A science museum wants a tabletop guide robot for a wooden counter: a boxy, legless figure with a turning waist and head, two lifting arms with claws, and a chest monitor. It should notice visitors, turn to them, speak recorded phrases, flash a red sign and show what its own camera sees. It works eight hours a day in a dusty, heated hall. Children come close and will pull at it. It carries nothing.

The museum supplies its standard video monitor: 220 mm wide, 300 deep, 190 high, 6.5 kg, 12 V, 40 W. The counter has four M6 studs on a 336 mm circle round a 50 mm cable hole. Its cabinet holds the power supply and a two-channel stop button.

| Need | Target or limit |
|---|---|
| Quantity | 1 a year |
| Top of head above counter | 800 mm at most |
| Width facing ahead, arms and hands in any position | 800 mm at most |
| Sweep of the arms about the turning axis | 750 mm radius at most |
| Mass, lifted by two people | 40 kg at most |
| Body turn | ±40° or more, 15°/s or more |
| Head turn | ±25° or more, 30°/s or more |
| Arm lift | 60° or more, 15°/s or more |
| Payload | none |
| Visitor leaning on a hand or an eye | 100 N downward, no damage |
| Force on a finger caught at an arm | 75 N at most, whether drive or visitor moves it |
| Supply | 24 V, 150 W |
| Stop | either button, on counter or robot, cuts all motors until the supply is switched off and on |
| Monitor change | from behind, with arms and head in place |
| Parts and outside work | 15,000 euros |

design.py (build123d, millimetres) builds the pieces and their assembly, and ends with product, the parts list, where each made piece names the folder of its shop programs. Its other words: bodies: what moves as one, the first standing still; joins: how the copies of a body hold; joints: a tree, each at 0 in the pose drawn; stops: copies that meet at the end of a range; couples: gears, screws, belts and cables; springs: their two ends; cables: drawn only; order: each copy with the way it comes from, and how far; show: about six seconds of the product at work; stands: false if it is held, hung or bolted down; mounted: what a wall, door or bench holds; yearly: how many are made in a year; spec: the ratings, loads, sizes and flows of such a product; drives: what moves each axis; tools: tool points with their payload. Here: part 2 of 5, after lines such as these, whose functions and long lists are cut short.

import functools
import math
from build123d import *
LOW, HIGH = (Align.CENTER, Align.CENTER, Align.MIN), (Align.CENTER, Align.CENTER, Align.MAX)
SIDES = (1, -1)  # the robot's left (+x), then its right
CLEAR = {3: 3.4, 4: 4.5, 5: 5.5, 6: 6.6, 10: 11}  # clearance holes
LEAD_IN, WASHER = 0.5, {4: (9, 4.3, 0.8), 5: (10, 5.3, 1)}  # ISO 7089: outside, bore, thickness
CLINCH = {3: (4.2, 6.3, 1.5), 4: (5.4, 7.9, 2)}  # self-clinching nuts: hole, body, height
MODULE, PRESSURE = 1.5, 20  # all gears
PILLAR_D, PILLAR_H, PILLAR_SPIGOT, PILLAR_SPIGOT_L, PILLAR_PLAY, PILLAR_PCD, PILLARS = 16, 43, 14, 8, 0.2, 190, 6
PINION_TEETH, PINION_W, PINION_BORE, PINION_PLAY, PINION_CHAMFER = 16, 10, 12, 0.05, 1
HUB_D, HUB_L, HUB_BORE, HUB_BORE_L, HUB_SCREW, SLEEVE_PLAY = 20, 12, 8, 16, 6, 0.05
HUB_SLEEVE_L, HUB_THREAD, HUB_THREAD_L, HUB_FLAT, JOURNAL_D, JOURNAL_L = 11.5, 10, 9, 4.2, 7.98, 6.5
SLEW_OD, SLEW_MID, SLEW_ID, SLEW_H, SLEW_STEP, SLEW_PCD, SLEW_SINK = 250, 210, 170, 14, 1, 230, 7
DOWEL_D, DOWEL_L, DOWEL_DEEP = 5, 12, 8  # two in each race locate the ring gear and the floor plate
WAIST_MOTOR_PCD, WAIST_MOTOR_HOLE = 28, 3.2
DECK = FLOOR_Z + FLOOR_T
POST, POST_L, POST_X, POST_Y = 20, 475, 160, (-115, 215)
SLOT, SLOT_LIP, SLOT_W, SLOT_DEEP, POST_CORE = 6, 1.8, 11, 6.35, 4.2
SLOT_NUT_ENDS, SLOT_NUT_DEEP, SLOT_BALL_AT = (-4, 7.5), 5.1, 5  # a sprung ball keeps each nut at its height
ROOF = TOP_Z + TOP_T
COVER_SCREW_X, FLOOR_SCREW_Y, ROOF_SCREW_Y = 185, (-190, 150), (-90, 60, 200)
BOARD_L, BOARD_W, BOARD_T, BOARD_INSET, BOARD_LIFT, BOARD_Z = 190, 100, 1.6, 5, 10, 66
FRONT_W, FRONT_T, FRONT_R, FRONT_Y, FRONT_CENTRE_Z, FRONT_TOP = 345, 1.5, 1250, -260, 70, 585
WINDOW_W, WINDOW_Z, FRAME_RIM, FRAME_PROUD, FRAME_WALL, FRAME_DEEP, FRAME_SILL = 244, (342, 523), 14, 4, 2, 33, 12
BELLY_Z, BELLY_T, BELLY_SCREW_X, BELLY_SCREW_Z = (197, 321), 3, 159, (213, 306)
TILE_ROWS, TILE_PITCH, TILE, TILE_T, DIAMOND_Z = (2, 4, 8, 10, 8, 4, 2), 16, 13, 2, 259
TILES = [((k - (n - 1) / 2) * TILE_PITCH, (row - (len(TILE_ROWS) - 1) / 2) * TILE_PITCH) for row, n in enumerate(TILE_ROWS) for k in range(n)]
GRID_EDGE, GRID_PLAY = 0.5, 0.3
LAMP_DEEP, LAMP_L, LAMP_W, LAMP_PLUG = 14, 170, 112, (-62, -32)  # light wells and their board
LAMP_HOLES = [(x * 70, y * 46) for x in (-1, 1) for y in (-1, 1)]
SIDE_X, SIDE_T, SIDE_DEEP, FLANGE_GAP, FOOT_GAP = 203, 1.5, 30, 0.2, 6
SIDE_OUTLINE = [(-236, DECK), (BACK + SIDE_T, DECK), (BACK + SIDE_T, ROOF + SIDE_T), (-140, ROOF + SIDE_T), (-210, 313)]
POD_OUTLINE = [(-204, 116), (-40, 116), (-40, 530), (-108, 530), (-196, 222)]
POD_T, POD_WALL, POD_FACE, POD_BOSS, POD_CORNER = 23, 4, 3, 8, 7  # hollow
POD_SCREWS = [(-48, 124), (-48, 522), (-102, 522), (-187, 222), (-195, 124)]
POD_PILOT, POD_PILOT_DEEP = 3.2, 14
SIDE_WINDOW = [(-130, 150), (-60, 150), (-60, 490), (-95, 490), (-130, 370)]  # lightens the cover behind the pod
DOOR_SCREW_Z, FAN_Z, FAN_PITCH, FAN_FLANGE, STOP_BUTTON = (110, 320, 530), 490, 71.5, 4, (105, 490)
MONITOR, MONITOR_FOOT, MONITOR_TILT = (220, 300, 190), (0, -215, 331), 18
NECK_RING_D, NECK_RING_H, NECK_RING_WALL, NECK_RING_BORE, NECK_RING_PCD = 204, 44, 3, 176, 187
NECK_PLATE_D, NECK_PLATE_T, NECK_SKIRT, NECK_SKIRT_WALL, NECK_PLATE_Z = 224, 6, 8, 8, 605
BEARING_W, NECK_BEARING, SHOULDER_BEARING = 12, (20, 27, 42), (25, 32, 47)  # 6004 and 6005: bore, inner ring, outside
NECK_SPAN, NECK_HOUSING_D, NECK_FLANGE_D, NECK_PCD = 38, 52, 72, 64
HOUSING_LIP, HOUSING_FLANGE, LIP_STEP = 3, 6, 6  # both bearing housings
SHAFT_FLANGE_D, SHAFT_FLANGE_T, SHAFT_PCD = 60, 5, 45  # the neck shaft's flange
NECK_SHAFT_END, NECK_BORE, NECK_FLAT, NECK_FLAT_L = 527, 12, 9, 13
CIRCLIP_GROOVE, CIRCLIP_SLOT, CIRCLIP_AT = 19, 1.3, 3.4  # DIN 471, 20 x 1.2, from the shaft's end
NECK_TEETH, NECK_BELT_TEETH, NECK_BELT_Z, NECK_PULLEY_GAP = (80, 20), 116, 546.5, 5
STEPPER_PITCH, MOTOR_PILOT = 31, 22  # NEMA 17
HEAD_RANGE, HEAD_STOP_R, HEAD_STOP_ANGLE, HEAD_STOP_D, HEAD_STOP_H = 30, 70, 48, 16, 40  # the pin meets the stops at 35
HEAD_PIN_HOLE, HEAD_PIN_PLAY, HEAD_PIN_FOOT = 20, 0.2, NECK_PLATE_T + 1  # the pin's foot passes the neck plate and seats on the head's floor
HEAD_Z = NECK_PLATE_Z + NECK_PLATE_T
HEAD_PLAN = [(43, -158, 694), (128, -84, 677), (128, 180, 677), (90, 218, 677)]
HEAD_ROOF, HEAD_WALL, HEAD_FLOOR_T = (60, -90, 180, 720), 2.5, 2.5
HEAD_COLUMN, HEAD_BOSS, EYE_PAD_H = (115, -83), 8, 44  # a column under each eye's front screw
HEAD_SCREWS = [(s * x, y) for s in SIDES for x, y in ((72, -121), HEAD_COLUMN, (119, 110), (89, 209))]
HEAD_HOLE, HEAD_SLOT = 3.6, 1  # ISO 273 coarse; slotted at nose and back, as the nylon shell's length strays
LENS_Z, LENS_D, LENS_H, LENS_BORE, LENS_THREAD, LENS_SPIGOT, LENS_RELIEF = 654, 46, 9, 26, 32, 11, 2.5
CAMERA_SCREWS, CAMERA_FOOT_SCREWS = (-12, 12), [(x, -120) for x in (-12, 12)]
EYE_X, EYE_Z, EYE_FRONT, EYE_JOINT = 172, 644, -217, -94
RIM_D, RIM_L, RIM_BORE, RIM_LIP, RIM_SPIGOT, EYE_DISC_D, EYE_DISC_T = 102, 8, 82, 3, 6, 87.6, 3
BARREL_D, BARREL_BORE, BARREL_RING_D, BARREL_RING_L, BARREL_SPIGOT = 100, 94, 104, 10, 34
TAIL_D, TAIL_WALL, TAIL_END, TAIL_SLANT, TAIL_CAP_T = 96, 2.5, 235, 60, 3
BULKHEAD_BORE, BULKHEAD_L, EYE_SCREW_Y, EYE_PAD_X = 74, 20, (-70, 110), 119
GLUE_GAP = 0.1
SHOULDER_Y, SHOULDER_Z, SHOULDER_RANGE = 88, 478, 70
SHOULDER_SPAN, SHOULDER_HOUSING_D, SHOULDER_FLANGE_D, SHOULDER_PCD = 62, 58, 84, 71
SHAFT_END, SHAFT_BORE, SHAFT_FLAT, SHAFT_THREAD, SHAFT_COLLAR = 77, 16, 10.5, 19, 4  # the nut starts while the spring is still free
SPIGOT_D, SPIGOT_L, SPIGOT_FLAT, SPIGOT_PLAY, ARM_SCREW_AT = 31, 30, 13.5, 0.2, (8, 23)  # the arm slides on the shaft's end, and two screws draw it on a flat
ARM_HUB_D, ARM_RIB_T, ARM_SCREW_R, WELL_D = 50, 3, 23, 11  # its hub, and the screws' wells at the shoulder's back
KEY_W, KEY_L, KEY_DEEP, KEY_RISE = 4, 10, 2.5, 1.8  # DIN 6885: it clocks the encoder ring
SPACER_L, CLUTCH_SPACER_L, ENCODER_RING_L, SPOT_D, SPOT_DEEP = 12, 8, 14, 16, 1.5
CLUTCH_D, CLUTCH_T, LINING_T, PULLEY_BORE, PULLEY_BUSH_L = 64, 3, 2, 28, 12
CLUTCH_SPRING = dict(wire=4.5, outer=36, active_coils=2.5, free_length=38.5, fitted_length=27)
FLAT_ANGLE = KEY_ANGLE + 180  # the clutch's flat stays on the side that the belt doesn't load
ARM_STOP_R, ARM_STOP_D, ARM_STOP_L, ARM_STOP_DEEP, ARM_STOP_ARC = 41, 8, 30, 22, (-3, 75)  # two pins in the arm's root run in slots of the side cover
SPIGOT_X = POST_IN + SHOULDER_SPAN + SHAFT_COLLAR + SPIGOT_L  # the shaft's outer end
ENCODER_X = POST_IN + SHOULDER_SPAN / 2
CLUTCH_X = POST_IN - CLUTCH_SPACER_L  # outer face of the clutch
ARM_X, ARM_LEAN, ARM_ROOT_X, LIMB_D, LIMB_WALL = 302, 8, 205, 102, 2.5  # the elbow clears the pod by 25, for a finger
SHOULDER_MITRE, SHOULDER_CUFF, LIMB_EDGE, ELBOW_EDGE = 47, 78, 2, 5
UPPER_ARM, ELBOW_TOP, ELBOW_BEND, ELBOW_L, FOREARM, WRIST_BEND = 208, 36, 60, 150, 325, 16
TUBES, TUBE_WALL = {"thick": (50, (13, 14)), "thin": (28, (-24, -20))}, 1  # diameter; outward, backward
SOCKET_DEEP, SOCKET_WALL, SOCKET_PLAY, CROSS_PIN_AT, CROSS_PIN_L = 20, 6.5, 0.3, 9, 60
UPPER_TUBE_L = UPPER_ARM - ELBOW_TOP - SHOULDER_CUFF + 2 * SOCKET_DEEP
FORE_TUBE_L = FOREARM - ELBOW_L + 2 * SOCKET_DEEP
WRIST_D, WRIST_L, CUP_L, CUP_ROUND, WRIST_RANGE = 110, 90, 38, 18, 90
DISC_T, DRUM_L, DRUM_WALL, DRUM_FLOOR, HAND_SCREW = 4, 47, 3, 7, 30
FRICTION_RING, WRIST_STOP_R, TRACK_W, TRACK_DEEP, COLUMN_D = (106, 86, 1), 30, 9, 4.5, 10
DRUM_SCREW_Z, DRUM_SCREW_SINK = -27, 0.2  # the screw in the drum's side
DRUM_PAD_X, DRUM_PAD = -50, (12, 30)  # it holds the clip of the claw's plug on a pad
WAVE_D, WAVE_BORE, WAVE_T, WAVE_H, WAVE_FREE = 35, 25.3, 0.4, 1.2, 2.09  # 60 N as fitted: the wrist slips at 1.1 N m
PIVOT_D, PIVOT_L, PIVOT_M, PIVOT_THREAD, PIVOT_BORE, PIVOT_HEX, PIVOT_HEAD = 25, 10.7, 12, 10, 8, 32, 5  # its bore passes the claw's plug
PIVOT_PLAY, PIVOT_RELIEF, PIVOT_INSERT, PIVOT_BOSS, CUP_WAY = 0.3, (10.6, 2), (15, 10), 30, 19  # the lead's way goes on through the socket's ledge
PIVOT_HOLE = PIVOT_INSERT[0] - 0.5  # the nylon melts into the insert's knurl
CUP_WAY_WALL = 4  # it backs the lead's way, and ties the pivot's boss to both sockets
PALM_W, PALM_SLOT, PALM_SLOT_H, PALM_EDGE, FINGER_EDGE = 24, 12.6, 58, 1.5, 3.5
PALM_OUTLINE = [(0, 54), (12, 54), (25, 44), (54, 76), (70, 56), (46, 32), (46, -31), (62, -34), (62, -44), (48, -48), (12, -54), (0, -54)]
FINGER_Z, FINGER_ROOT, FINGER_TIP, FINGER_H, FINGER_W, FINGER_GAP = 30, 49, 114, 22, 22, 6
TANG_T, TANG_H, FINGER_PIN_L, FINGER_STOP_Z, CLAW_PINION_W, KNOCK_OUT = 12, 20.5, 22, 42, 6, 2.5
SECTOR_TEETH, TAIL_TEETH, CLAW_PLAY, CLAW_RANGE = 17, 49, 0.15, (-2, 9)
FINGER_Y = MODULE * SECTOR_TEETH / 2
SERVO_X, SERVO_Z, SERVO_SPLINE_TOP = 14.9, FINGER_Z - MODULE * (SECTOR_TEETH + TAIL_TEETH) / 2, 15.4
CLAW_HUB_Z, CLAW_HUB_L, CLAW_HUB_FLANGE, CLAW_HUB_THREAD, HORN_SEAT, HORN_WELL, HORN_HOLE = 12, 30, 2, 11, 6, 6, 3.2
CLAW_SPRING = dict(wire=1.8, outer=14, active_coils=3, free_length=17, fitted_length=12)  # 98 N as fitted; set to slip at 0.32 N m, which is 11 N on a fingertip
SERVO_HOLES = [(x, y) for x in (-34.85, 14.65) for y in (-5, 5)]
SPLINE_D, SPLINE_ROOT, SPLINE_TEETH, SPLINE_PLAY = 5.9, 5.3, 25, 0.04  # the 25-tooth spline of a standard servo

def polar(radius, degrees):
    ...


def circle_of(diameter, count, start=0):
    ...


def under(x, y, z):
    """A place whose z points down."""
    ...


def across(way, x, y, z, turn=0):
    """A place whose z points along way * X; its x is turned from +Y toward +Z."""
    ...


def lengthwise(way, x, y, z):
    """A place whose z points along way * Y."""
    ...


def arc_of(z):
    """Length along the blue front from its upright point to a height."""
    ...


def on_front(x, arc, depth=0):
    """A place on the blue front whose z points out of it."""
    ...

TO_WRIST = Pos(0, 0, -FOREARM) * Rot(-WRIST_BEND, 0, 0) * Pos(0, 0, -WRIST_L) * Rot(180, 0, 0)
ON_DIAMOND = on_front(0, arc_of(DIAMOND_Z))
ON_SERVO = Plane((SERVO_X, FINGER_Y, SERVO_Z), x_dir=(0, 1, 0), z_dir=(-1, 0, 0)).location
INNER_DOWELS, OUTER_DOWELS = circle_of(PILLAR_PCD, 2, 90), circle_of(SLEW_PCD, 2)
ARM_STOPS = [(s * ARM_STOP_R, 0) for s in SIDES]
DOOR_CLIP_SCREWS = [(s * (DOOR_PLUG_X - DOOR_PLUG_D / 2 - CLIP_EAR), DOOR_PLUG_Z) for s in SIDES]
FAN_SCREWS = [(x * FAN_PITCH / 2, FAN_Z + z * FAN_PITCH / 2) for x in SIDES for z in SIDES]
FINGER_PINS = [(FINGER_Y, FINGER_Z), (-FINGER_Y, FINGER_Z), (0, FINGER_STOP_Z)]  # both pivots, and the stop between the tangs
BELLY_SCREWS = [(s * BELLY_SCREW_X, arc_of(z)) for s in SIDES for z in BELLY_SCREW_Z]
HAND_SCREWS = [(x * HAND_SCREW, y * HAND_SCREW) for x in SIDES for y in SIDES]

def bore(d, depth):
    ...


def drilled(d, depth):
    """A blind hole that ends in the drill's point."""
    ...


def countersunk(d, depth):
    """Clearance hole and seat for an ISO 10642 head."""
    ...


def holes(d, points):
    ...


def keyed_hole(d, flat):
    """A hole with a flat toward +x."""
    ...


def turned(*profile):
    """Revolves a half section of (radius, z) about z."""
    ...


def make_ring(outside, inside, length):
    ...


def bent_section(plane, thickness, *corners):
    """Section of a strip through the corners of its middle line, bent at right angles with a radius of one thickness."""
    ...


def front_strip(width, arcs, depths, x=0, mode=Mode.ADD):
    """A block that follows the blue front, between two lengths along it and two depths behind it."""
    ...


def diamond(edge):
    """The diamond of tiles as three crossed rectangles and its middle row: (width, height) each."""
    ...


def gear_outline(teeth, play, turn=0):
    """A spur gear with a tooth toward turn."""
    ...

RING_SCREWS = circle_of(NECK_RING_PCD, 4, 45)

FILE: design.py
def make_screen_frame():
    low, high = map(arc_of, WINDOW_Z)
    with BuildPart() as frame:
        front_strip(WINDOW_W + 2 * FRAME_RIM, (low - FRAME_RIM + 4, high + FRAME_RIM), (-FRAME_PROUD, 0))
        front_strip(WINDOW_W + 2 * FRAME_WALL, (low - FRAME_WALL, high + FRAME_WALL), (-1, FRAME_DEEP))
        front_strip(WINDOW_W, (low, high), (-FRAME_PROUD - 1, FRAME_DEEP - FRAME_WALL), mode=Mode.SUBTRACT)
        front_strip(MONITOR[0] + 2, (low - FRAME_RIM, high), (FRAME_SILL, FRAME_DEEP + 1), mode=Mode.SUBTRACT)  # the monitor stands in it
    return frame.part


def make_belly_cover():
    with BuildPart() as cover:
        front_strip(FRONT_W, tuple(map(arc_of, BELLY_Z)), (-BELLY_T, 0))
        with Locations(*[on_front(x, arc, -BELLY_T - 1) for x, arc in BELLY_SCREWS]):
            bore(CLEAR[5], BELLY_T + 2)
    return cover.part


def tile_seat(y):
    """Depth of a tile's seat: the rows follow the curve of the front."""
    return round(TILE_T + 0.5 + y * y / (2 * FRONT_R), 1)


def make_lamp_housing():
    """The pale grid with a light well behind each tile; the belly screws hold it by its four arms."""
    middle = arc_of(DIAMOND_Z)
    with BuildPart() as housing:
        with BuildSketch(Plane(ON_DIAMOND)):
            for width, height in diamond(GRID_EDGE):
                Rectangle(width, height)
        extrude(amount=-LAMP_DEEP)
        with Locations(ON_DIAMOND), Locations(*LAMP_HOLES):
            Cylinder(4.5, LAMP_DEEP, align=HIGH)
        for s, y in {(s, y) for s in SIDES for _, y in LAMP_HOLES}:
            front_strip(40, (middle + y - 8, middle + y + 8), (-2, FRONT_T + 1), x=s * LAMP_HOLES[-1][0], mode=Mode.SUBTRACT)
        front_strip(2 * LAMP_L, (middle - LAMP_W, middle + LAMP_W), (-2, 0.2), mode=Mode.SUBTRACT)
        for z in BELLY_SCREW_Z:  # arms
            front_strip(2 * BELLY_SCREW_X + 14, (arc_of(z) - 9, arc_of(z) + 9), (FRONT_T, FRONT_T + 4))
        with Locations(*[on_front(x, arc, FRONT_T + 1) for x, arc in BELLY_SCREWS]):
            Cylinder(6.5, 9, align=HIGH)
        with Locations(*[on_front(x, arc) for x, arc in BELLY_SCREWS]):
            bore(6, LAMP_DEEP)  # M5 inserts
        with Locations(ON_DIAMOND):
            with Locations(*[(x, y, -tile_seat(y)) for x, y in TILES]):
                Box(TILE + 0.4, TILE + 0.4, 5, align=LOW, mode=Mode.SUBTRACT)
                Box(TILE - 2, TILE - 2, LAMP_DEEP, align=HIGH, mode=Mode.SUBTRACT)
            with Locations(*[under(x, y, -LAMP_DEEP) for x, y in LAMP_HOLES]):
                bore(2.3, 9)
    return housing.part


def make_tile():
    with BuildPart() as tile:
        Box(TILE, TILE, TILE_T, align=LOW)
    return tile.part


def make_lamp_board():
    with BuildPart() as board:
        with BuildSketch():
            Rectangle(LAMP_L, LAMP_W)
            holes(3.2, LAMP_HOLES)
        extrude(amount=BOARD_T)
    return board.part


def make_left_side_cover():
    """A pan with five flanges: its face lies on z = 0, x is the robot's y, y its z."""
    with BuildPart() as cover:
        with BuildSketch() as face:
            Polygon(*SIDE_OUTLINE, align=None)
            offset(amount=-2 * SIDE_T, kind=Kind.INTERSECTION)
        extrude(amount=-SIDE_T)
        for edge in face.sketch.edges():
            outward = (edge % 0).cross(Vector(0, 0, 1))
            outward *= math.copysign(1, outward.dot(edge.center() - face.face().center()))
            gap = FOOT_GAP if outward.Y < -0.99 else FLANGE_GAP  # the foot leaves room for the brake's punch
            plane = Plane(edge.center(), x_dir=outward, z_dir=outward.cross(Vector(0, 0, 1)))
            extrude(bent_section(plane, SIDE_T, (-SIDE_T, -SIDE_T / 2), (1.5 * SIDE_T, -SIDE_T / 2), (1.5 * SIDE_T, -SIDE_DEEP)), amount=edge.length / 2 - gap, both=True)
        with Locations((SHOULDER_Y, SHOULDER_Z)):
            bore(SHOULDER_HOUSING_D + 2, SIDE_T)
        with Locations(*POD_SCREWS):
            bore(CLEAR[4], SIDE_T)
        with Locations(*[lengthwise(-1, y, ROOF, COVER_SCREW_X - SIDE_X) for y in ROOF_SCREW_Y]):
            bore(CLEAR[4], SIDE_T)
        with Locations(*[lengthwise(-1, y, DECK, COVER_SCREW_X - SIDE_X) for y in FLOOR_SCREW_Y]):
            bore(CLINCH[4][0], SIDE_T)
        with BuildSketch():  # slots that end the arm's travel; its root hides them
            for start in (0, 180):
                with BuildLine(mode=Mode.PRIVATE) as track:
                    CenterArc((SHOULDER_Y, SHOULDER_Z), ARM_STOP_R, start - ARM_STOP_ARC[1], ARM_STOP_ARC[1] - ARM_STOP_ARC[0])
                SlotArc(track.line.edge(), ARM_STOP_D + 1)
        extrude(amount=-SIDE_T, mode=Mode.SUBTRACT)
        with BuildSketch() as window:
            Polygon(*SIDE_WINDOW, align=None)
            fillet(window.vertices(), 10)
        extrude(amount=-SIDE_T, mode=Mode.SUBTRACT)
    return cover.part


def mirrored(piece, plane=Plane.YZ):
    with BuildPart() as other:
        add(piece)
        mirror(about=plane, mode=Mode.REPLACE)
    return other.part


def make_right_side_cover():
    return mirrored(make_left_side_cover(), Plane.XY)


def pod_pocket():
    with BuildSketch() as pocket:
        Polygon(*POD_OUTLINE, align=None)
        offset(amount=-POD_WALL, kind=Kind.INTERSECTION)
        holes(2 * POD_BOSS, POD_SCREWS)
        fillet(pocket.vertices(), POD_CORNER)
    return pocket.sketch


def make_left_pod():
    """Its open side lies on z = 0, against the side cover."""
    with BuildPart() as pod:
        with BuildSketch() as outline:
            Polygon(*POD_OUTLINE, align=None)
            fillet(outline.vertices(), 2)
        extrude(amount=POD_T)
        extrude(pod_pocket(), amount=POD_T - POD_FACE, dir=(0, 0, 1), mode=Mode.SUBTRACT)
        with Locations(*[under(y, z, 0) for y, z in POD_SCREWS]):
            drilled(POD_PILOT, POD_PILOT_DEEP)
    return pod.part


def make_right_pod():
    return mirrored(make_left_pod(), Plane.XY)


def make_back_door():
    """x is the robot's x, y its z"""
    with BuildPart() as door:
        with BuildSketch():
            with Locations((0, (DECK + ROOF) / 2)):
                RectangleRounded(FRONT_W, ROOF - DECK, 2)
            holes(CLEAR[4], [*[(s * POST_X, z) for s in SIDES for z in DOOR_SCREW_Z], *FAN_SCREWS, *DOOR_CLIP_SCREWS])
            holes(22.3, [STOP_BUTTON])  # 22 mm control unit
            for x in range(-32, 33, 8):  # fan guard
                with Locations((x, FAN_Z)):
                    SlotOverall(round(2 * math.sqrt(38 ** 2 - x ** 2)), 5, rotation=90, mode=Mode.SUBTRACT)
            with Locations((0, 150), (0, 330)), GridLocations(14, 0, 17, 1):
                SlotOverall(70, 6, rotation=90, mode=Mode.SUBTRACT)
        extrude(amount=SIDE_T)
    return door.part


# ---------------------------------------------------------------- neck and shoulder bearings
def housing_profile(seat, span, outside, flange):
    """Both bearings go in from the flange; the lip holds one outer ring and the frame's plate the other."""
    r, top = seat / 2, span + HOUSING_LIP
    return [(r + LEAD_IN, 0), (flange / 2, 0), (flange / 2, HOUSING_FLANGE), (outside / 2, HOUSING_FLANGE), (outside / 2, top - 1), (outside / 2 - 1, top), (r - LIP_STEP / 2, top), (r - LIP_STEP / 2, span), (r, span), (r, LEAD_IN)]


def make_neck_housing():
    with BuildPart() as housing:
        turned(*housing_profile(NECK_BEARING[2], NECK_SPAN, NECK_HOUSING_D, NECK_FLANGE_D))
        with Locations(*[(x, y, HOUSING_FLANGE) for x, y in circle_of(NECK_PCD, 4, 45)]):
            bore(4, HOUSING_FLANGE)
    return housing.part


def make_shoulder_housing():
    with BuildPart() as housing:
        turned(*housing_profile(SHOULDER_BEARING[2], SHOULDER_SPAN, SHOULDER_HOUSING_D, SHOULDER_FLANGE_D))
        with Locations(*[(x, y, HOUSING_FLANGE) for x, y in circle_of(SHOULDER_PCD, 4)]):
            bore(5, HOUSING_FLANGE)
        with Locations(across(1, SHOULDER_HOUSING_D / 2, 0, SHOULDER_SPAN / 2)):
            bore(SPOT_D, SPOT_DEEP)
            bore(8, SHOULDER_HOUSING_D / 2)  # angle sensor, M8 x 1
    return housing.part


def shaft_profile(bearing, hollow, length, collar):
    """The flange's face lies on z = 0, the shaft runs to +z."""
    r, seat = bearing[0] / 2, SHAFT_FLANGE_T + collar
    return [(hollow / 2, 0), (SHAFT_FLANGE_D / 2, 0), (SHAFT_FLANGE_D / 2, SHAFT_FLANGE_T), (bearing[1] / 2 - 0.5, SHAFT_FLANGE_T), (bearing[1] / 2 - 0.5, seat), (r, seat), (r, length - 1), (r - 1, length), (hollow / 2, length)]


NECK_SHAFT_L, SHOULDER_SHAFT_L = NECK_PLATE_Z - NECK_SHAFT_END, SPIGOT_X - SHAFT_END
NECK_COLLAR, SHAFT_FLAT_L = NECK_PLATE_Z - SHAFT_FLANGE_T - ROOF - NECK_SPAN, CLUTCH_X - SHAFT_END + 1


def make_neck_shaft():
    with BuildPart() as shaft:
        turned(*shaft_profile(NECK_BEARING, NECK_BORE, NECK_SHAFT_L, NECK_COLLAR))
        with Locations(under(0, 0, NECK_SHAFT_L - CIRCLIP_AT)):
            add(make_ring(NECK_BEARING[1], CIRCLIP_GROOVE, CIRCLIP_SLOT), mode=Mode.SUBTRACT)
        with Locations((NECK_FLAT + 5, 0, NECK_SHAFT_L)):
            Box(10, 20, NECK_FLAT_L, align=HIGH, mode=Mode.SUBTRACT)  # flat for the pulley's set screw
        with Locations(*[(x, y, SHAFT_FLANGE_T) for x, y in circle_of(SHAFT_PCD, 4, 45)]):
            bore(5, SHAFT_FLANGE_T)
    return shaft.part


def on_spigot(radius, z):
    """On the shoulder shaft, a place that looks out on the side of its key and of the arm's screws."""
    return across(-1, -radius, 0, z, 90)


ON_KEY = on_spigot(SHOULDER_BEARING[0] / 2 - KEY_DEEP, SPIGOT_X - ENCODER_X)


def make_shoulder_shaft():
    """The arm's end lies on z = 0, the shaft runs to +z."""
    r, spigot, hollow, seat = SHOULDER_BEARING[0] / 2, SPIGOT_D / 2, SHAFT_BORE / 2, SPIGOT_L + SHAFT_COLLAR
    with BuildPart() as shaft:
        turned((hollow, 1), (hollow + 1, 0), (spigot - 1, 0), (spigot, 1), (spigot, seat), (r, seat), (r, SHOULDER_SHAFT_L - 1), (r - 1, SHOULDER_SHAFT_L), (hollow, SHOULDER_SHAFT_L))
        with Locations((SHAFT_FLAT + 5, 0, SHOULDER_SHAFT_L)):
            Box(10, 20, SHAFT_FLAT_L, align=HIGH, mode=Mode.SUBTRACT)  # flat that drives the clutch plates
        with Locations((-SPIGOT_FLAT - 5, 0, 0)):
            Box(10, 20, SPIGOT_L, align=LOW, mode=Mode.SUBTRACT)  # flat that drives the arm
        with Locations(*[on_spigot(SPIGOT_FLAT, z) for z in ARM_SCREW_AT]):
            bore(5, SPIGOT_FLAT)
        with BuildSketch(Plane(ON_KEY)):
            SlotOverall(KEY_L, KEY_W)
        extrude(amount=KEY_DEEP, mode=Mode.SUBTRACT)
    return shaft.part


def make_spacer(bearing, length):
    return make_ring(bearing[1] - 1, bearing[0] + 0.1, length)


def make_shoulder_spacer():
    return make_spacer(SHOULDER_BEARING, SPACER_L)


def make_clutch_spacer():
    return make_spacer(SHOULDER_BEARING, CLUTCH_SPACER_L)


def make_neck_spacer():
    return make_spacer(NECK_BEARING, NECK_SPAN - 2 * BEARING_W)


def make_pulley_spacer():
    return make_spacer(NECK_BEARING, NECK_PULLEY_GAP)


def make_clutch_plate():
    """The shaft's flat drives it."""
    with BuildPart() as plate:
        with BuildSketch():
            Circle(CLUTCH_D / 2)
            add(keyed_hole(SHOULDER_BEARING[0] + 0.2, SHAFT_FLAT + 0.1), mode=Mode.SUBTRACT)
        extrude(amount=CLUTCH_T)
    return plate.part


def make_coil(spring):
    return make_ring(spring["outer"], spring["outer"] - 2 * spring["wire"], spring["fitted_length"])


def make_clutch_spring():
    return make_coil(CLUTCH_SPRING)


def make_clutch_lining():
    return make_ring(CLUTCH_D, SHOULDER_BEARING[0] + 0.4, LINING_T)


# ---------------------------------------------------------------- head
def make_neck_ring():
    r, inner = NECK_RING_D / 2, NECK_RING_D / 2 - NECK_RING_WALL
    with BuildPart() as ring:
        turned((NECK_RING_BORE / 2, 0), (r, 0), (r, NECK_RING_H), (inner, NECK_RING_H), (inner, NECK_RING_WALL), (NECK_RING_BORE / 2, NECK_RING_WALL))
        with Locations(*[(x, y, NECK_RING_WALL) for x, y in RING_SCREWS]):
            bore(CLEAR[3], NECK_RING_WALL)
    return ring.part


def make_neck_plate():
    """Its skirt overlaps the neck ring and keeps the dust out."""
    r, inner = NECK_PLATE_D / 2, NECK_PLATE_D / 2 - NECK_SKIRT_WALL
    with BuildPart() as plate:
        turned((NECK_BORE / 2 + 1, 0), (inner, 0), (inner, -NECK_SKIRT), (r - 1, -NECK_SKIRT), (r, 1 - NECK_SKIRT), (r, NECK_PLATE_T), (NECK_BORE / 2 + 1, NECK_PLATE_T))
        with Locations((0, 0, NECK_PLATE_T)):
            with Locations(*circle_of(SHAFT_PCD, 4, 45)):
                bore(CLEAR[5], NECK_PLATE_T)
            with Locations((0, -HEAD_STOP_R)):
                bore(HEAD_PIN_HOLE, NECK_PLATE_T)
    return plate.part


def head_plan(inset):
    with BuildSketch() as plan:
        Polygon(*[(x, y) for x, y, _ in HEAD_PLAN], *[(-x, y) for x, y, _ in HEAD_PLAN[::-1]], align=None)
        if inset:
            offset(amount=-inset, kind=Kind.INTERSECTION)
    return plan.sketch


def make_head_floor():
    ends = [pick(y for _, y in HEAD_SCREWS) for pick in (min, max)]
    with BuildPart() as floor:
        with BuildSketch():
            add(head_plan(HEAD_WALL + 0.4))
            holes(2 * NECK_BORE, [(0, 0)])  # the leads bear on the neck plate, not on this edge
            holes(CLEAR[6], [(0, -HEAD_STOP_R)])
            holes(CLEAR[5], circle_of(SHAFT_PCD, 4, 45))
            holes(CLEAR[3], CAMERA_FOOT_SCREWS)
            holes(HEAD_HOLE, [(x, y) for x, y in HEAD_SCREWS if y not in ends])
            with Locations(*[(x, y) for x, y in HEAD_SCREWS if y in ends]):
                SlotCenterToCenter(HEAD_SLOT, HEAD_HOLE, rotation=90, mode=Mode.SUBTRACT)
        extrude(amount=HEAD_FLOOR_T)
    return floor.part


def head_body(inset):
    """The head's facets, each moved inward by inset."""
    nose, brow, nape, back = (Vector(x, y, z - HEAD_Z) for x, y, z in HEAD_PLAN)
    half, front, rear, top = HEAD_ROOF
    ridge, crown, flip = Vector(half, front, top - HEAD_Z), Vector(half, rear, top - HEAD_Z), lambda p: Vector(-p.X, p.Y, p.Z)
    facets = [(nose, flip(nose), ridge), (back, flip(back), crown)]
    for facet in ((nose, brow, ridge), (brow, nape, ridge), (nape, back, crown)):
        facets += [facet, tuple(map(flip, facet))]
    with BuildPart() as body:
        extrude(head_plan(inset), amount=top - HEAD_Z - inset, dir=(0, 0, 1))
        for a, b, c in facets:
            normal = (b - a).cross(c - a).normalized()
            normal *= math.copysign(1, normal.Z)
            split(bisect_by=Plane(a - normal * inset, z_dir=normal), keep=Keep.BOTTOM)
    return body.part


def make_head_shell():
    eye = EYE_Z - HEAD_Z
    with BuildPart() as shell:
        add(head_body(0))
        add(head_body(HEAD_WALL), mode=Mode.SUBTRACT)
        with Locations(*[(s * (EYE_PAD_X + 4), (HEAD_PLAN[1][1] + HEAD_PLAN[2][1]) / 2 + 3, eye) for s in SIDES]):
            Box(8, HEAD_PLAN[2][1] - HEAD_PLAN[1][1] - 10, EYE_PAD_H)  # pads behind the eyes' saddles
        with Locations(*[lengthwise(1, s * EYE_X, EYE_JOINT, eye) for s in SIDES]):
            Cylinder(TAIL_D / 2, TAIL_END - EYE_JOINT, align=LOW, mode=Mode.SUBTRACT)
        with Locations(*[(x, y, HEAD_FLOOR_T) for x, y in HEAD_SCREWS]):
            Cylinder(HEAD_BOSS, 10, align=LOW)
        with Locations(*[(s * HEAD_COLUMN[0], HEAD_COLUMN[1], HEAD_FLOOR_T) for s in SIDES]):
            Cylinder(HEAD_BOSS, eye + EYE_PAD_H / 2, align=LOW)
        with Locations(*[under(x, y, HEAD_FLOOR_T) for x, y in HEAD_SCREWS]):
            bore(4, 10)  # M3 inserts
        with Locations(*[across(-s, s * EYE_PAD_X, y, eye) for s in SIDES for y in EYE_SCREW_Y]):
            bore(CLEAR[4], 12)
        with Locations(lengthwise(-1, 0, HEAD_PLAN[0][1], LENS_Z - HEAD_Z)):
            bore(LENS_THREAD + 0.4, HEAD_WALL + 1)
    return shell.part


def lens_ring_profile():
    r = LENS_D / 2
    return [(LENS_THREAD / 2 - 1, -LENS_SPIGOT), (LENS_THREAD / 2, 1 - LENS_SPIGOT), (LENS_THREAD / 2, -LENS_RELIEF), (LENS_THREAD / 2 - 1.1, -LENS_RELIEF), (LENS_THREAD / 2 - 1.1, 0), (r, 0), (r, 3), (r - 5, LENS_H - 1), (r - 7, LENS_H)]


def make_lens_ring():
    with BuildPart() as ring:
        turned((LENS_BORE / 2, -LENS_SPIGOT), *lens_ring_profile(), (LENS_BORE / 2 + 1, LENS_H), (LENS_BORE / 2, LENS_H - 1))
    return ring.part


BARREL_L, EYE_SPIGOT_D = EYE_JOINT - EYE_FRONT - RIM_L, TAIL_D - 2 * TAIL_WALL - GLUE_GAP  # spigots are turned to suit the tube's bore

def make_eye_barrel():
    """z runs forward from the shoulder behind its raised ring."""
    r, ring, spigot = BARREL_D / 2, BARREL_RING_D / 2, EYE_SPIGOT_D / 2
    with BuildPart() as barrel:
        turned((BULKHEAD_BORE / 2, -BARREL_SPIGOT), (spigot - 1, -BARREL_SPIGOT), (spigot, 1 - BARREL_SPIGOT), (spigot, 0), (ring, 0), (ring, BARREL_RING_L - 2), (r, BARREL_RING_L),
               (r, BARREL_L), (BARREL_BORE / 2, BARREL_L), (BARREL_BORE / 2, BARREL_RING_L / 2), (BULKHEAD_BORE / 2, BARREL_RING_L / 2))
        with Locations(across(1, spigot, 0, EYE_JOINT - EYE_SCREW_Y[0])):
            bore(5, spigot)  # M4 insert, shut in by the tail
    return barrel.part


def make_eye_rim():
    r, spigot, seat = RIM_D / 2, (BARREL_BORE - GLUE_GAP) / 2, EYE_DISC_D / 2 + 0.2
    with BuildPart() as rim:
        turned((seat, -RIM_SPIGOT), (spigot - LEAD_IN, -RIM_SPIGOT), (spigot, LEAD_IN - RIM_SPIGOT), (spigot, 0), (r, 0), (r, RIM_L - 1), (r - 1, RIM_L), (RIM_BORE / 2, RIM_L), (RIM_BORE / 2, RIM_L - RIM_LIP), (seat, RIM_L - RIM_LIP))
    return rim.part


def make_eye_disc():
    with BuildPart() as disc:
        Cylinder(EYE_DISC_D / 2, EYE_DISC_T, align=LOW)
    return disc.part


def make_left_eye_tail():
    """z runs backward; the slanted end is longest at +y, on top."""
    length = TAIL_END - EYE_JOINT
    with BuildPart() as tail:
        add(make_ring(TAIL_D, TAIL_D - 2 * TAIL_WALL, length + TAIL_D))
        split(bisect_by=Plane(Location((0, 0, length), (TAIL_SLANT, 0, 0))), keep=Keep.BOTTOM)
        with Locations(*[across(1, TAIL_D / 2, 0, y - EYE_JOINT) for y in EYE_SCREW_Y]):
            bore(CLEAR[4], 2 * TAIL_WALL)
    return tail.part


def make_right_eye_tail():
    return mirrored(make_left_eye_tail())


def make_tail_cap():
    with BuildPart() as cap:
        with BuildSketch():
            Ellipse(TAIL_D / 2, TAIL_D / 2 / math.cos(math.radians(TAIL_SLANT)) - TAIL_CAP_T)
        extrude(amount=TAIL_CAP_T)
    return cap.part


def make_eye_bulkhead():
    with BuildPart() as bulkhead:
        add(make_ring(EYE_SPIGOT_D, BULKHEAD_BORE, BULKHEAD_L))
        with Locations(across(1, EYE_SPIGOT_D / 2, 0, BULKHEAD_L / 2)):
            bore(5, EYE_SPIGOT_D / 2)  # M4 insert, shut in by the tail
    return bulkhead.part


# ---------------------------------------------------------------- arms (the left one; x is outward, y backward)
def mitred(d, *corners):
    """A round bar through corners, mitred at each."""
    points = [Vector(corner) for corner in corners]
    ways = [(b - a).normalized() for a, b in zip(points, points[1:])]
    mitres = [Plane(point, z_dir=a + b) for point, a, b in zip(points, [ways[0], *ways], [*ways, ways[-1]])]
    with BuildPart() as bar:
        for way, start, end in zip(ways, mitres, mitres[1:]):
            with BuildPart():
                with Locations(Plane((start.origin + end.origin) / 2, x_dir=ways[0].cross(ways[1]).cross(way), z_dir=way)):
                    Cylinder(d / 2, (end.origin - start.origin).length + 2 * d)
                split(bisect_by=start, keep=Keep.TOP)
                split(bisect_by=end, keep=Keep.BOTTOM)
    return bar.part


def socket_walls(end, way):
    """Leaves walls round both tubes in a limb's room; the tubes run from end along way * z."""
    for d, (x, y) in TUBES.values():
        with Locations(end * Pos(x, y, way * SOCKET_DEEP * 0.75)):
            Cylinder(d / 2 + SOCKET_WALL, SOCKET_DEEP * 1.5 + 2 * LIMB_WALL, mode=Mode.SUBTRACT)


def cross_pin(end, way):
    x, y = TUBES["thick"][1]
    return end * across(1, x - CROSS_PIN_L / 2, y, way * CROSS_PIN_AT)


def sockets(end, way):
    """Seats for both tubes, open behind a ledge, and the cross pin's hole from the inner side."""
    for d, (x, y) in TUBES.values():
        with Locations(end * Pos(x, y, way * SOCKET_DEEP)):
            Cylinder((d + SOCKET_PLAY) / 2, 2 * SOCKET_DEEP, mode=Mode.SUBTRACT)
        with Locations(end * Pos(x, y)):
            Cylinder(d / 2 - 1.5, 2 * LIMB_WALL + 1, mode=Mode.SUBTRACT)
    with Locations(cross_pin(end, way) * Pos(0, 0, CROSS_PIN_L)):
        bore(4, WRIST_D)


# where the tubes end: in the shoulder, twice in the elbow, in the wrist
SHOULDER_END, ELBOW_UPPER_END = Pos(0, 0, SOCKET_DEEP - SHOULDER_CUFF), Pos(0, 0, ELBOW_TOP - SOCKET_DEEP)
ELBOW_LOWER_END, WRIST_END = Rot(-ELBOW_BEND, 0, 0) * Pos(0, 0, SOCKET_DEEP - ELBOW_L), TO_WRIST.inverse() * Pos(0, 0, -FOREARM - SOCKET_DEEP)


@functools.cache
def make_left_shoulder():
    root, bends = ARM_ROOT_X - ARM_X, [(-SHOULDER_MITRE, 0, 0), (0, 0, -SHOULDER_MITRE)]
    pins = [Rot(ARM_LEAN, 0, 0) * across(-1, root, y, z) for y, z in ARM_STOPS]
    shaft, hub_l = Rot(ARM_LEAN, 0, 0) * across(-1, SPIGOT_X - ARM_X, 0, 0, FLAT_ANGLE), SPIGOT_X - ARM_ROOT_X
    wells = [shaft * on_spigot(ARM_SCREW_R, z) for z in ARM_SCREW_AT]
    with BuildPart() as room:
        add(mitred(LIMB_D - 2 * LIMB_WALL, (root + LIMB_WALL, 0, 0), *bends, (0, 0, LIMB_WALL - SHOULDER_CUFF)))
        with Locations(shaft):  # hub and ribs
            Cylinder(ARM_HUB_D / 2, hub_l, align=LOW, mode=Mode.SUBTRACT)
            with Locations((0, 0, SPIGOT_L - 5)):
                Cylinder(SHOULDER_HOUSING_D / 2 + 5, hub_l, align=LOW, mode=Mode.SUBTRACT)
            with PolarLocations(0, 3):
                Box(LIMB_D, ARM_RIB_T, hub_l, align=LOW, mode=Mode.SUBTRACT)
        with Locations(*wells):
            Cylinder(WELL_D / 2 + LIMB_WALL - 0.5, LIMB_D - 2 * ARM_SCREW_R + 10, mode=Mode.SUBTRACT)
        with Locations(*pins):
            Cylinder(ARM_STOP_D + 1, ARM_STOP_DEEP + 3, align=HIGH, mode=Mode.SUBTRACT)  # bosses for the stop pins
        socket_walls(SHOULDER_END, -1)
    with BuildPart() as shoulder:
        add(mitred(LIMB_D, (root, 0, 0), *bends, (0, 0, -SHOULDER_CUFF)))
        fillet(shoulder.faces().sort_by(Axis.Z)[0].edges(), LIMB_EDGE)
        add(room.part, mode=Mode.SUBTRACT)
        with Locations(across(-1, root, 0, 0)):
            bore(SHOULDER_HOUSING_D + 4, hub_l - SPIGOT_L)
        with BuildSketch(Plane(shaft)):
            add(keyed_hole(SPIGOT_D + SPIGOT_PLAY, SPIGOT_FLAT), rotation=180)
        extrude(amount=SPIGOT_L, mode=Mode.SUBTRACT)
        with Locations(*wells):
            bore(CLEAR[5], ARM_SCREW_R)
            Cylinder(WELL_D / 2, LIMB_D / 2, align=LOW, mode=Mode.SUBTRACT)
        with Locations(*pins):
            bore(ARM_STOP_D, ARM_STOP_DEEP)
        sockets(SHOULDER_END, -1)
    return shoulder.part


@functools.cache
def make_left_elbow():
    down = Vector(0, 0, -1).rotate(Axis.X, -ELBOW_BEND)
    with BuildPart() as room:
        add(mitred(LIMB_D - 2 * LIMB_WALL, (0, 0, ELBOW_TOP - LIMB_WALL), (0, 0, 0), tuple(down * (ELBOW_L - LIMB_WALL))))
        fillet(room.faces().filter_by(Axis.Z).edges(), ELBOW_EDGE - LIMB_WALL)
        socket_walls(ELBOW_UPPER_END, 1)
        socket_walls(ELBOW_LOWER_END, -1)
        with Locations(ELBOW_LOWER_END * under(0, 0, 2 * LIMB_WALL)):
            add(make_ring(LIMB_D, LIMB_D - 3 * LIMB_WALL, 2 * SOCKET_DEEP), mode=Mode.SUBTRACT)  # a thicker wall where the forearm bears
    with BuildPart() as elbow:
        add(mitred(LIMB_D, (0, 0, ELBOW_TOP), (0, 0, 0), tuple(down * ELBOW_L)))
        for end, radius in ((0, LIMB_EDGE), (-1, ELBOW_EDGE)):
            fillet(elbow.faces().filter_by(GeomType.PLANE).sort_by(Axis.Z)[end].edges(), radius)
        add(room.part, mode=Mode.SUBTRACT)
        sockets(ELBOW_UPPER_END, 1)
        sockets(ELBOW_LOWER_END, -1)
    return elbow.part


CUP_FRONT = CUP_L - WRIST_L


@functools.cache
def make_left_wrist_cup():
    def body(inset):
        with Locations((0, 0, inset - WRIST_L)):
            drum = Cylinder(WRIST_D / 2 - inset, CUP_L - 2.5 * inset, align=LOW)
        fillet(drum.edges().group_by(Axis.Z)[0], CUP_ROUND - inset)

    with BuildPart() as room:
        body(LIMB_WALL)
        socket_walls(WRIST_END, 1)
        for y, d in ((0, PIVOT_BOSS), (-WRIST_STOP_R, 20)):  # bosses for the pivot and the stop screw
            with Locations((0, y, CUP_FRONT)):
                Cylinder(d / 2, PIVOT_INSERT[1] + 1, align=HIGH, mode=Mode.SUBTRACT)
        with BuildSketch(Plane.XY.offset(CUP_FRONT)):  # half-round wall behind the lead's way
            Circle(PIVOT_HOLE / 2 + CUP_WAY_WALL)
            Rectangle(PIVOT_BOSS, PIVOT_BOSS, align=(Align.CENTER, Align.MIN), mode=Mode.INTERSECT)
        extrude(amount=-CUP_L, mode=Mode.SUBTRACT)
    with BuildPart() as cup:
        body(0)
        add(room.part, mode=Mode.SUBTRACT)
        sockets(WRIST_END, 1)
        with Locations((0, 0, CUP_FRONT)):
            bore(PIVOT_HOLE, CUP_WAY)
            with Locations((0, -WRIST_STOP_R)):
                bore(6, 10)  # M5 insert
    return cup.part


def make_right_shoulder():
    return mirrored(make_left_shoulder())


def make_right_elbow():
    return mirrored(make_left_elbow())


def make_right_wrist_cup():
    return mirrored(make_left_wrist_cup())


def make_tube(kind, length):
    d = TUBES[kind][0]
    with BuildPart() as tube:
        add(make_ring(d, d - 2 * TUBE_WALL, length))
        if kind == "thick":
            with Locations(*[across(1, d, 0, z) for z in (CROSS_PIN_AT, length - CROSS_PIN_AT)]):
                bore(4, 2 * d)
    return tube.part


def make_upper_tube():
    return make_tube("thick", UPPER_TUBE_L)


def make_upper_rod():
    return make_tube("thin", UPPER_TUBE_L)


def make_forearm_tube():
    return make_tube("thick", FORE_TUBE_L)


def make_forearm_rod():
    return make_tube("thin", FORE_TUBE_L)


def make_friction_ring():
    return make_ring(*FRICTION_RING)


def make_wrist_pivot():
    """A hollow shoulder screw, set in threadlocker; its head holds the wave washer down. z = 0 seats on the cup."""
    root, relief, r, top = PIVOT_RELIEF[0] / 2, PIVOT_RELIEF[1], PIVOT_M / 2, PIVOT_L + PIVOT_HEAD
    with BuildPart() as pivot:
        turned((0, -PIVOT_THREAD), (root, -PIVOT_THREAD), (r, r - root - PIVOT_THREAD), (r, -relief), (root, -relief), (root, 0),
               (PIVOT_D / 2 - LEAD_IN, 0), (PIVOT_D / 2, LEAD_IN), (PIVOT_D / 2, PIVOT_L), (0, PIVOT_L))
        with BuildSketch(Plane.XY.offset(PIVOT_L)):
            RegularPolygon(PIVOT_HEX / 2, 6, major_radius=False)
        extrude(amount=PIVOT_HEAD)
        with Locations((0, 0, top)):
            bore(PIVOT_BORE, top + PIVOT_THREAD)
        chamfer(pivot.edges().filter_by(GeomType.CIRCLE).group_by(SortBy.RADIUS)[0], LEAD_IN)  # the lead bears here
    return pivot.part


DRUM_Z = CUP_FRONT + FRICTION_RING[2]


def make_wrist_drum():
    r, inner = WRIST_D / 2, WRIST_D / 2 - DRUM_WALL
    with BuildPart() as drum:
        turned(((PIVOT_D + PIVOT_PLAY) / 2, 0), (r, 0), (r, DRUM_L), (inner + LEAD_IN, DRUM_L), (inner, DRUM_L - LEAD_IN), (inner, DRUM_FLOOR), ((PIVOT_D + PIVOT_PLAY) / 2, DRUM_FLOOR))
        with Locations(*HAND_SCREWS):
            Cylinder(COLUMN_D / 2, DRUM_L, align=LOW)  # the hand is screwed to these columns
            with Locations((0, 0, DRUM_L)):
                bore(5, 10)  # M4 inserts
        with Locations((DRUM_PAD_X, 0, 0)):
            Box(r + DRUM_PAD_X - 1, *DRUM_PAD, align=(Align.MAX, Align.CENTER, Align.MIN))
        with Locations(across(-1, DRUM_SCREW_SINK - r, 0, DRUM_SCREW_Z - DRUM_Z)):
            countersunk(4, r + DRUM_PAD_X)
            Cylinder(1.12 * 4, 1, align=LOW, mode=Mode.SUBTRACT)
        with BuildSketch():  # track of the stop screw's head
            with BuildLine(mode=Mode.PRIVATE) as track:
                CenterArc((0, 0), WRIST_STOP_R, -90 - WRIST_RANGE, 2 * WRIST_RANGE)
            SlotArc(track.line.edge(), TRACK_W)
        extrude(amount=TRACK_DEEP, mode=Mode.SUBTRACT)
    return drum.part


def finger_pivot(side):
    """In the hand: the upper (1) or lower (-1) finger's place, x forward and y up."""
    return Plane((0, side * FINGER_Y, FINGER_Z), x_dir=(0, 0, 1), z_dir=(-1, 0, 0)).location


def make_hand():
    """Disc, palm and thumb in one, slotted for the fingers' tangs, with two posts for the servo behind."""
    spigot = WRIST_D / 2 - DRUM_WALL - 0.2
    with BuildPart() as hand:
        with BuildSketch(Plane((0, 0, 0), x_dir=(0, 0, 1), z_dir=(-1, 0, 0))) as palm:
            Polygon(*PALM_OUTLINE, align=None)
            fillet(palm.vertices().filter_by(lambda v: v.X > 0), 2)
        extrude(amount=PALM_W / 2, both=True)
        fillet(hand.faces().filter_by(Axis.X).edges().filter_by(lambda edge: edge.center().Z > 1), PALM_EDGE)
        turned((0, 0), (0, -DISC_T), (spigot - 2, -DISC_T), (spigot - 2, -DISC_T - 2), (spigot - LEAD_IN, -DISC_T - 2), (spigot, LEAD_IN - DISC_T - 2), (spigot, -DISC_T), (WRIST_D / 2, -DISC_T), (WRIST_D / 2, 0))
        with Locations(ON_SERVO):
            for x in {x for x, _ in SERVO_HOLES}:  # servo posts
                with Locations((x + math.copysign(0.5, x), (-DISC_T - SERVO_Z - 10) / -2 - 0.5, 0)):
                    Box(9, 11 - DISC_T - SERVO_Z, 9, align=HIGH)
            with Locations(*SERVO_HOLES):
                bore(2.3, 9)
        with Locations((0, 0, -DISC_T)):
            Box(PALM_SLOT, PALM_SLOT_H, FINGER_TIP, align=LOW, mode=Mode.SUBTRACT)
        with Locations(*HAND_SCREWS):
            countersunk(4, DISC_T)
        with Locations(*[across(1, PALM_W / 2, y, z) for y, z in FINGER_PINS]):
            bore(4, FINGER_PIN_L)
            bore(KNOCK_OUT, PALM_W)  # for a punch
    return hand.part


def sector(teeth, count, toward):
    """That many teeth of a gear, about a direction."""
    half = 180 * count / teeth
    with BuildSketch() as cut:
        add(gear_outline(teeth, CLAW_PLAY, toward + (1 - count % 2) * 180 / teeth))
        Polygon((0, 0), *[polar(MODULE * teeth, toward + a) for a in (-half, 0, half)], align=None, mode=Mode.INTERSECT)
    return cut.sketch


def make_finger(side):
    """Both fingers' sectors mesh; the upper one has a toothed tail for the servo's pinion."""
    root, tip = FINGER_ROOT - FINGER_Z, FINGER_TIP - FINGER_Z
    with BuildPart() as finger:
        with Locations(((root + tip) / 2, side * ((FINGER_GAP + FINGER_H) / 2 - FINGER_Y))):
            Box(tip - root, FINGER_H, FINGER_W)
        fillet(finger.edges().filter_by(Axis.X) + finger.faces().sort_by(Axis.X)[-1].edges(), FINGER_EDGE)
        with BuildSketch():  # tang
            Circle(TANG_H / 2 - 1)
            Rectangle(root + 1, TANG_H, align=(Align.MIN, Align.CENTER))
            add(sector(SECTOR_TEETH, 3 if side > 0 else 4, -90 * side))
            if side > 0:
                add(sector(TAIL_TEETH, 5, 180))
            Circle(2.1, mode=Mode.SUBTRACT)
        extrude(amount=TANG_T / 2, both=True)
    return finger.part


def make_upper_finger():
    return make_finger(1)


def make_lower_finger():
    return make_finger(-1)


SPLINE_DEEP, CLAW_PLATE_Z = SERVO_SPLINE_TOP - CLAW_HUB_Z, CLAW_HUB_FLANGE + CLAW_PINION_W
CLAW_SLEEVE_END = CLAW_PLATE_Z - 1  # the plate bears on the pinion only


def spline_outline(play=0, turn=0):
    corners = ((SPLINE_ROOT, -0.35), (SPLINE_D, -0.12), (SPLINE_D, 0.12), (SPLINE_ROOT, 0.35))  # diameter, share of the pitch
    return [polar((d + play) / 2, turn + 360 * (k + share) / SPLINE_TEETH) for k in range(SPLINE_TEETH) for d, share in corners]


def claw_hub_profile():
    """z = 0 faces the servo; the horn screw lies at the bottom of a well."""
    r, sleeve, screw = HUB_D / 2, (PINION_BORE - SLEEVE_PLAY) / 2, HUB_THREAD / 2
    return [(SPLINE_ROOT / 2, 0), (r, 0), (r, CLAW_HUB_FLANGE), (sleeve, CLAW_HUB_FLANGE), (sleeve, CLAW_SLEEVE_END - LEAD_IN), (sleeve - LEAD_IN, CLAW_SLEEVE_END), (screw, CLAW_SLEEVE_END),
            (screw, CLAW_HUB_L - LEAD_IN), (screw - LEAD_IN, CLAW_HUB_L), (HORN_WELL / 2, CLAW_HUB_L), (HORN_WELL / 2, HORN_SEAT), (HORN_HOLE / 2, HORN_SEAT), (HORN_HOLE / 2, SPLINE_DEEP), (SPLINE_ROOT / 2, SPLINE_DEEP)]


def make_claw_hub():
    with BuildPart() as hub:
        turned(*claw_hub_profile())
        with BuildSketch():
            Polygon(*spline_outline(SPLINE_PLAY), align=None)
        extrude(amount=SPLINE_DEEP, mode=Mode.SUBTRACT)
        with Locations((HUB_FLAT + HUB_THREAD / 2, 0, CLAW_SLEEVE_END)):
            Box(HUB_THREAD, HUB_THREAD, CLAW_HUB_L, align=LOW, mode=Mode.SUBTRACT)  # flat that drives the plate
    return hub.part


def make_claw_pinion():
    with BuildPart() as pinion:
        extrude(gear_outline(SECTOR_TEETH, CLAW_PLAY), amount=CLAW_PINION_W, dir=(0, 0, 1))
        with Locations(under(0, 0, 0)):
            bore(PINION_BORE, CLAW_PINION_W)
    return pinion.part


def make_claw_spring():
    return make_coil(CLAW_SPRING)


# ---------------------------------------------------------------- bought parts
def hex_socket(across_flats, top, depth):
    with BuildSketch(Plane.XY.offset(top)) as socket:
        RegularPolygon(across_flats / 2, 6, major_radius=False)
    extrude(socket.sketch, amount=-depth, mode=Mode.SUBTRACT)


@functools.cache
def make_screw(name):
    """ISO 4762, 4017, 7380, 10642 and 4026 screws, and tapping screws, by their names."""
    kind, size = name.split()
    d, length = map(float, size.lstrip("M").split("x"))
    r, tip = d / 2, 0.8 * d if kind == "TAPPING" else 0.1 * d
    shank = [(0, -length), (0.1 * d if kind == "TAPPING" else r - tip, -length), (r, tip - length)]
    key = {3: 2, 4: 2.5, 5: 3, 6: 4}.get(d)
    with BuildPart() as screw:
        if kind == "ISO4762":
            head = {3: 2.75, 4: 3.5, 5: 4.25, 6: 5}[d]
            turned(*shank, (r, 0), (head, 0), (head, 0.9 * d), (head - 0.1 * d, d), (0, d))
            hex_socket(max(d - 1, 2.5), d, 0.55 * d)
        elif kind == "ISO4017":
            turned(*shank, (r, 0), (0, 0))
            with BuildSketch():
                RegularPolygon(0.875 * d, 6, major_radius=False)
            extrude(amount=0.7 * d)
        elif kind == "ISO10642":
            turned(*shank, (r, -0.62 * d), (1.12 * d, 0), (0, 0))
            hex_socket(key, 0, 0.4 * d)
        elif kind == "ISO4026":
            turned(*shank, (r, 0), (0, 0))
            hex_socket(r, 0, min(0.5 * d, length / 2))
        else:
            head, high = ({3: 2.85, 4: 3.8, 5: 4.75, 6: 5.25}[d], 0.55 * d) if kind == "ISO7380" else (0.94 * d, 0.8 * d)
            with BuildSketch(Plane.XZ):
                with BuildLine():
                    Polyline((0.45 * head, high), (0, high), *shank, (r, 0), (head, 0), (head, 0.15 * high))
                    RadiusArc((head, 0.15 * high), (0.45 * head, high), -1.1 * head)
                make_face()
            revolve(axis=Axis.Z)
            if kind == "ISO7380":
                hex_socket(key, high, 0.35 * d)
            else:
                with Locations(Pos(0, 0, high), Pos(0, 0, high) * Rot(0, 0, 90)):
                    Box(0.9 * d, 0.2 * d, 0.4 * d, align=HIGH, mode=Mode.SUBTRACT)
    return screw.part


def make_nut(d, across_flats, height):
    """Hexagon nuts and standoffs."""
    with BuildPart() as nut:
        with BuildSketch():
            RegularPolygon(across_flats / 2, 6, major_radius=False)
            Circle(d / 2, mode=Mode.SUBTRACT)
        extrude(amount=height)
    return nut.part


def make_washer(d):
    return make_ring(*WASHER[d])


def make_locking_nut(d, across_flats, hexagon, height):
    """ISO 10511, with a nylon insert."""
    with BuildPart() as nut:
        add(make_nut(d, across_flats, hexagon))
        turned((d / 2, hexagon), (0.47 * across_flats, hexagon), (0.4 * across_flats, height), (d / 2, height))
    return nut.part


def make_clinch_nut(d):
    shank, body, height = CLINCH[d]
    with BuildPart() as nut:
        turned((d / 2, -0.9), (shank / 2, -0.9), (shank / 2, 0), (body / 2, 0), (body / 2, height), (d / 2, height))
    return nut.part


CLUTCH_NUT_D, CLUTCH_NUT_H = 38, 9


def make_clutch_nut():
    with BuildPart() as nut:
        add(make_ring(CLUTCH_NUT_D, SHOULDER_BEARING[0], CLUTCH_NUT_H))
        with PolarLocations(CLUTCH_NUT_D / 2, 4):
            Box(4, 5, CLUTCH_NUT_H, align=LOW, mode=Mode.SUBTRACT)  # for a hook spanner
    return nut.part


def make_dome_nut():
    with BuildPart() as nut:
        add(make_nut(6, 10, 4.8))
        Cylinder(4.75, 7.25, align=LOW)
        with Locations((0, 0, 7.25)):
            Sphere(4.75, arc_size1=0, align=LOW)
        with Locations(under(0, 0, 0)):
            bore(6, 7.2)
    return nut.part


def make_slot_nut():
    """z = 0 is the post's face; the slot runs along x. Its sprung ball presses on the slot's floor."""
    half = [(SLOT / 2 - 0.1, -0.8), (SLOT / 2 - 0.1, -SLOT_LIP), (5, -SLOT_LIP), (5, -3.6), (3.5, -SLOT_NUT_DEEP)]
    with BuildPart() as nut:
        with BuildSketch(Plane.YZ.offset(SLOT_NUT_ENDS[0])):
            Polygon(*half, *[(-y, z) for y, z in half[::-1]], align=None)
        extrude(amount=SLOT_NUT_ENDS[1] - SLOT_NUT_ENDS[0], dir=(1, 0, 0))
        with Locations((SLOT_BALL_AT, 0, 1.5 - SLOT_DEEP)):
            Sphere(1.5)
        bore(4, SLOT_DEEP)
    return nut.part


def make_insert(d, length=8):
    with BuildPart() as insert:
        Cylinder((d + 1) / 2, length, align=HIGH)
        bore(d, length)
    return insert.part


def make_pivot_insert():
    return make_ring(PIVOT_HOLE, PIVOT_M, PIVOT_INSERT[1])


def make_key():
    with BuildPart() as key:
        with BuildSketch():
            SlotOverall(KEY_L, KEY_W)
        extrude(amount=KEY_W)
        chamfer(key.edges().group_by(Axis.Z)[0] + key.edges().group_by(Axis.Z)[-1], 0.2)
    return key.part


def make_encoder_ring():
    """Its keyway lies at +x, its poles on y."""
    r = SHOULDER_BEARING[0] / 2
    with BuildPart() as ring:
        with BuildSketch():
            Circle(18)
            Circle(r + 0.05, mode=Mode.SUBTRACT)
            Rectangle(r + KEY_RISE, KEY_W, align=(Align.MIN, Align.CENTER), mode=Mode.SUBTRACT)
        extrude(amount=ENCODER_RING_L)
    return ring.part


def make_plug(d, length):
    """Plug and socket, mated, about their middle."""
    r, end = d / 2, length / 2
    with BuildPart() as plug:
        turned((0, -end), (r - 1.3, -end), (r, 4 - end), (r, end - 4), (r - 1.3, end), (0, end))
    return plug.part


def make_circlip():
    """DIN 471, 20 x 1.2; its gap lies at -y."""
    r, lug, back, hole, wide, gap = CIRCLIP_GROOVE / 2, 4, 2.6, 2, 4, 3.6
    aside = (gap + wide) / 2
    with BuildPart() as ring:
        with BuildSketch() as flat:
            with Locations((0, 0.2 * back)):
                Circle(r + 0.8 * back)
            with Locations(*[(s * aside, -0.6 * r) for s in SIDES]):
                Rectangle(wide, r + lug, align=(Align.CENTER, Align.MAX))
            Circle(r + lug, mode=Mode.INTERSECT)
            Circle(r, mode=Mode.SUBTRACT)
            Rectangle(gap, r + 2 * lug, align=(Align.CENTER, Align.MAX), mode=Mode.SUBTRACT)
            fillet(flat.vertices(), 0.15 * back)
            holes(hole, [(s * aside, -math.sqrt((r + lug - hole) ** 2 - aside**2)) for s in SIDES])  # for the pliers
        extrude(amount=1.2)
    return ring.part


def make_wave_washer():
    """Three waves, at its working height."""
    wave = (WAVE_H - WAVE_T) / 2
    rims = [Edge.make_spline([(*polar(d / 2, a), wave + polar(wave, 3 * a)[0]) for a in range(0, 360, 10)], periodic=True) for d in (WAVE_BORE, WAVE_D)]
    with BuildPart() as washer:
        extrude(Face.make_surface_from_curves(*rims), amount=WAVE_T, dir=(0, 0, 1))
    return washer.part


def make_dowel(d, length):
    with BuildPart() as pin:
        Cylinder(d / 2, length, align=LOW)
        chamfer(pin.edges().filter_by(GeomType.CIRCLE), 0.1 * d)
    return pin.part


def make_spring_pin():
    with BuildPart() as pin:
        add(make_ring(4, 2.4, CROSS_PIN_L))
        with Locations((2, 0)):
            Box(4, 0.5, CROSS_PIN_L, align=LOW, mode=Mode.SUBTRACT)
    return pin.part


def make_disc_spring(outside, inside, thickness, height):
    """DIN 2093, as fitted, with a land at each rim."""
    r, hole, land = outside / 2, inside / 2, outside / 25
    with BuildPart() as spring:
        turned((r - land, 0), (r, 0), (r, thickness), (hole + land, height), (hole, height), (hole, height - thickness))
    return spring.part


def make_bearing_outer(size):
    """The outer ring with its seals, which stand back from its faces."""
    _, ring, outside = size
    seal, land, r = ring / 2 + 0.1, outside / 2 - 3.5, outside / 2
    with BuildPart() as outer:
        turned((seal, 0.5), (land, 0.5), (land, 0), (r - 0.3, 0), (r, 0.3), (r, BEARING_W - 0.3), (r - 0.3, BEARING_W), (land, BEARING_W), (land, BEARING_W - 0.5), (seal, BEARING_W - 0.5))
    return outer.part


def make_bearing_inner(size):
    r, ring = size[0] / 2, size[1] / 2
    with BuildPart() as inner:
        turned((r + 0.3, 0), (ring, 0), (ring, BEARING_W), (r + 0.3, BEARING_W), (r, BEARING_W - 0.3), (r, 0.3))
    return inner.part


def make_slewing_inner():
    with BuildPart() as race:
        add(make_ring(SLEW_MID - 0.1, SLEW_ID, SLEW_H))
        with Locations(*[(x, y, SLEW_H) for x, y in circle_of(PILLAR_PCD, PILLARS)]):
            bore(CLEAR[6], SLEW_H)
            bore(11, SLEW_SINK)
        with Locations(*[under(x, y, 0) for x, y in INNER_DOWELS]):
            bore(DOWEL_D, DOWEL_DEEP)
    return race.part


def make_slewing_outer():
    with BuildPart() as race:
        add(make_ring(SLEW_OD, SLEW_MID + 0.1, SLEW_H))
        with Locations(*[(x, y, SLEW_H) for x, y in circle_of(SLEW_PCD, PILLARS, 30)]):
            bore(6, SLEW_H)
        with Locations(*[(x, y, SLEW_H) for x, y in OUTER_DOWELS]):
            bore(DOWEL_D, DOWEL_DEEP)
    return race.part


def make_motor_shaft(d, inside, length, flat, flat_length):
    with BuildPart() as shaft:
        turned((0, -inside), (d / 2, -inside), (d / 2, length - 0.4), (d / 2 - 0.4, length), (0, length))
        with Locations((flat, 0, length)):
            Box(d, d, flat_length, align=HIGH, mode=Mode.SUBTRACT)
    return shaft.part


def make_waist_gearbox():
    with BuildPart() as gearbox:
        turned((0, -39.5), (18, -39.5), (18, 0), (MOTOR_PILOT / 2, 0), (MOTOR_PILOT / 2, 2.5), (4.1, 2.5), (4.1, -7), (0, -7))
        with Locations(*circle_of(WAIST_MOTOR_PCD, 4, 45)):
            bore(3, 7)
    return gearbox.part


ENCODER_PLUG = (0, -7.2, -115)
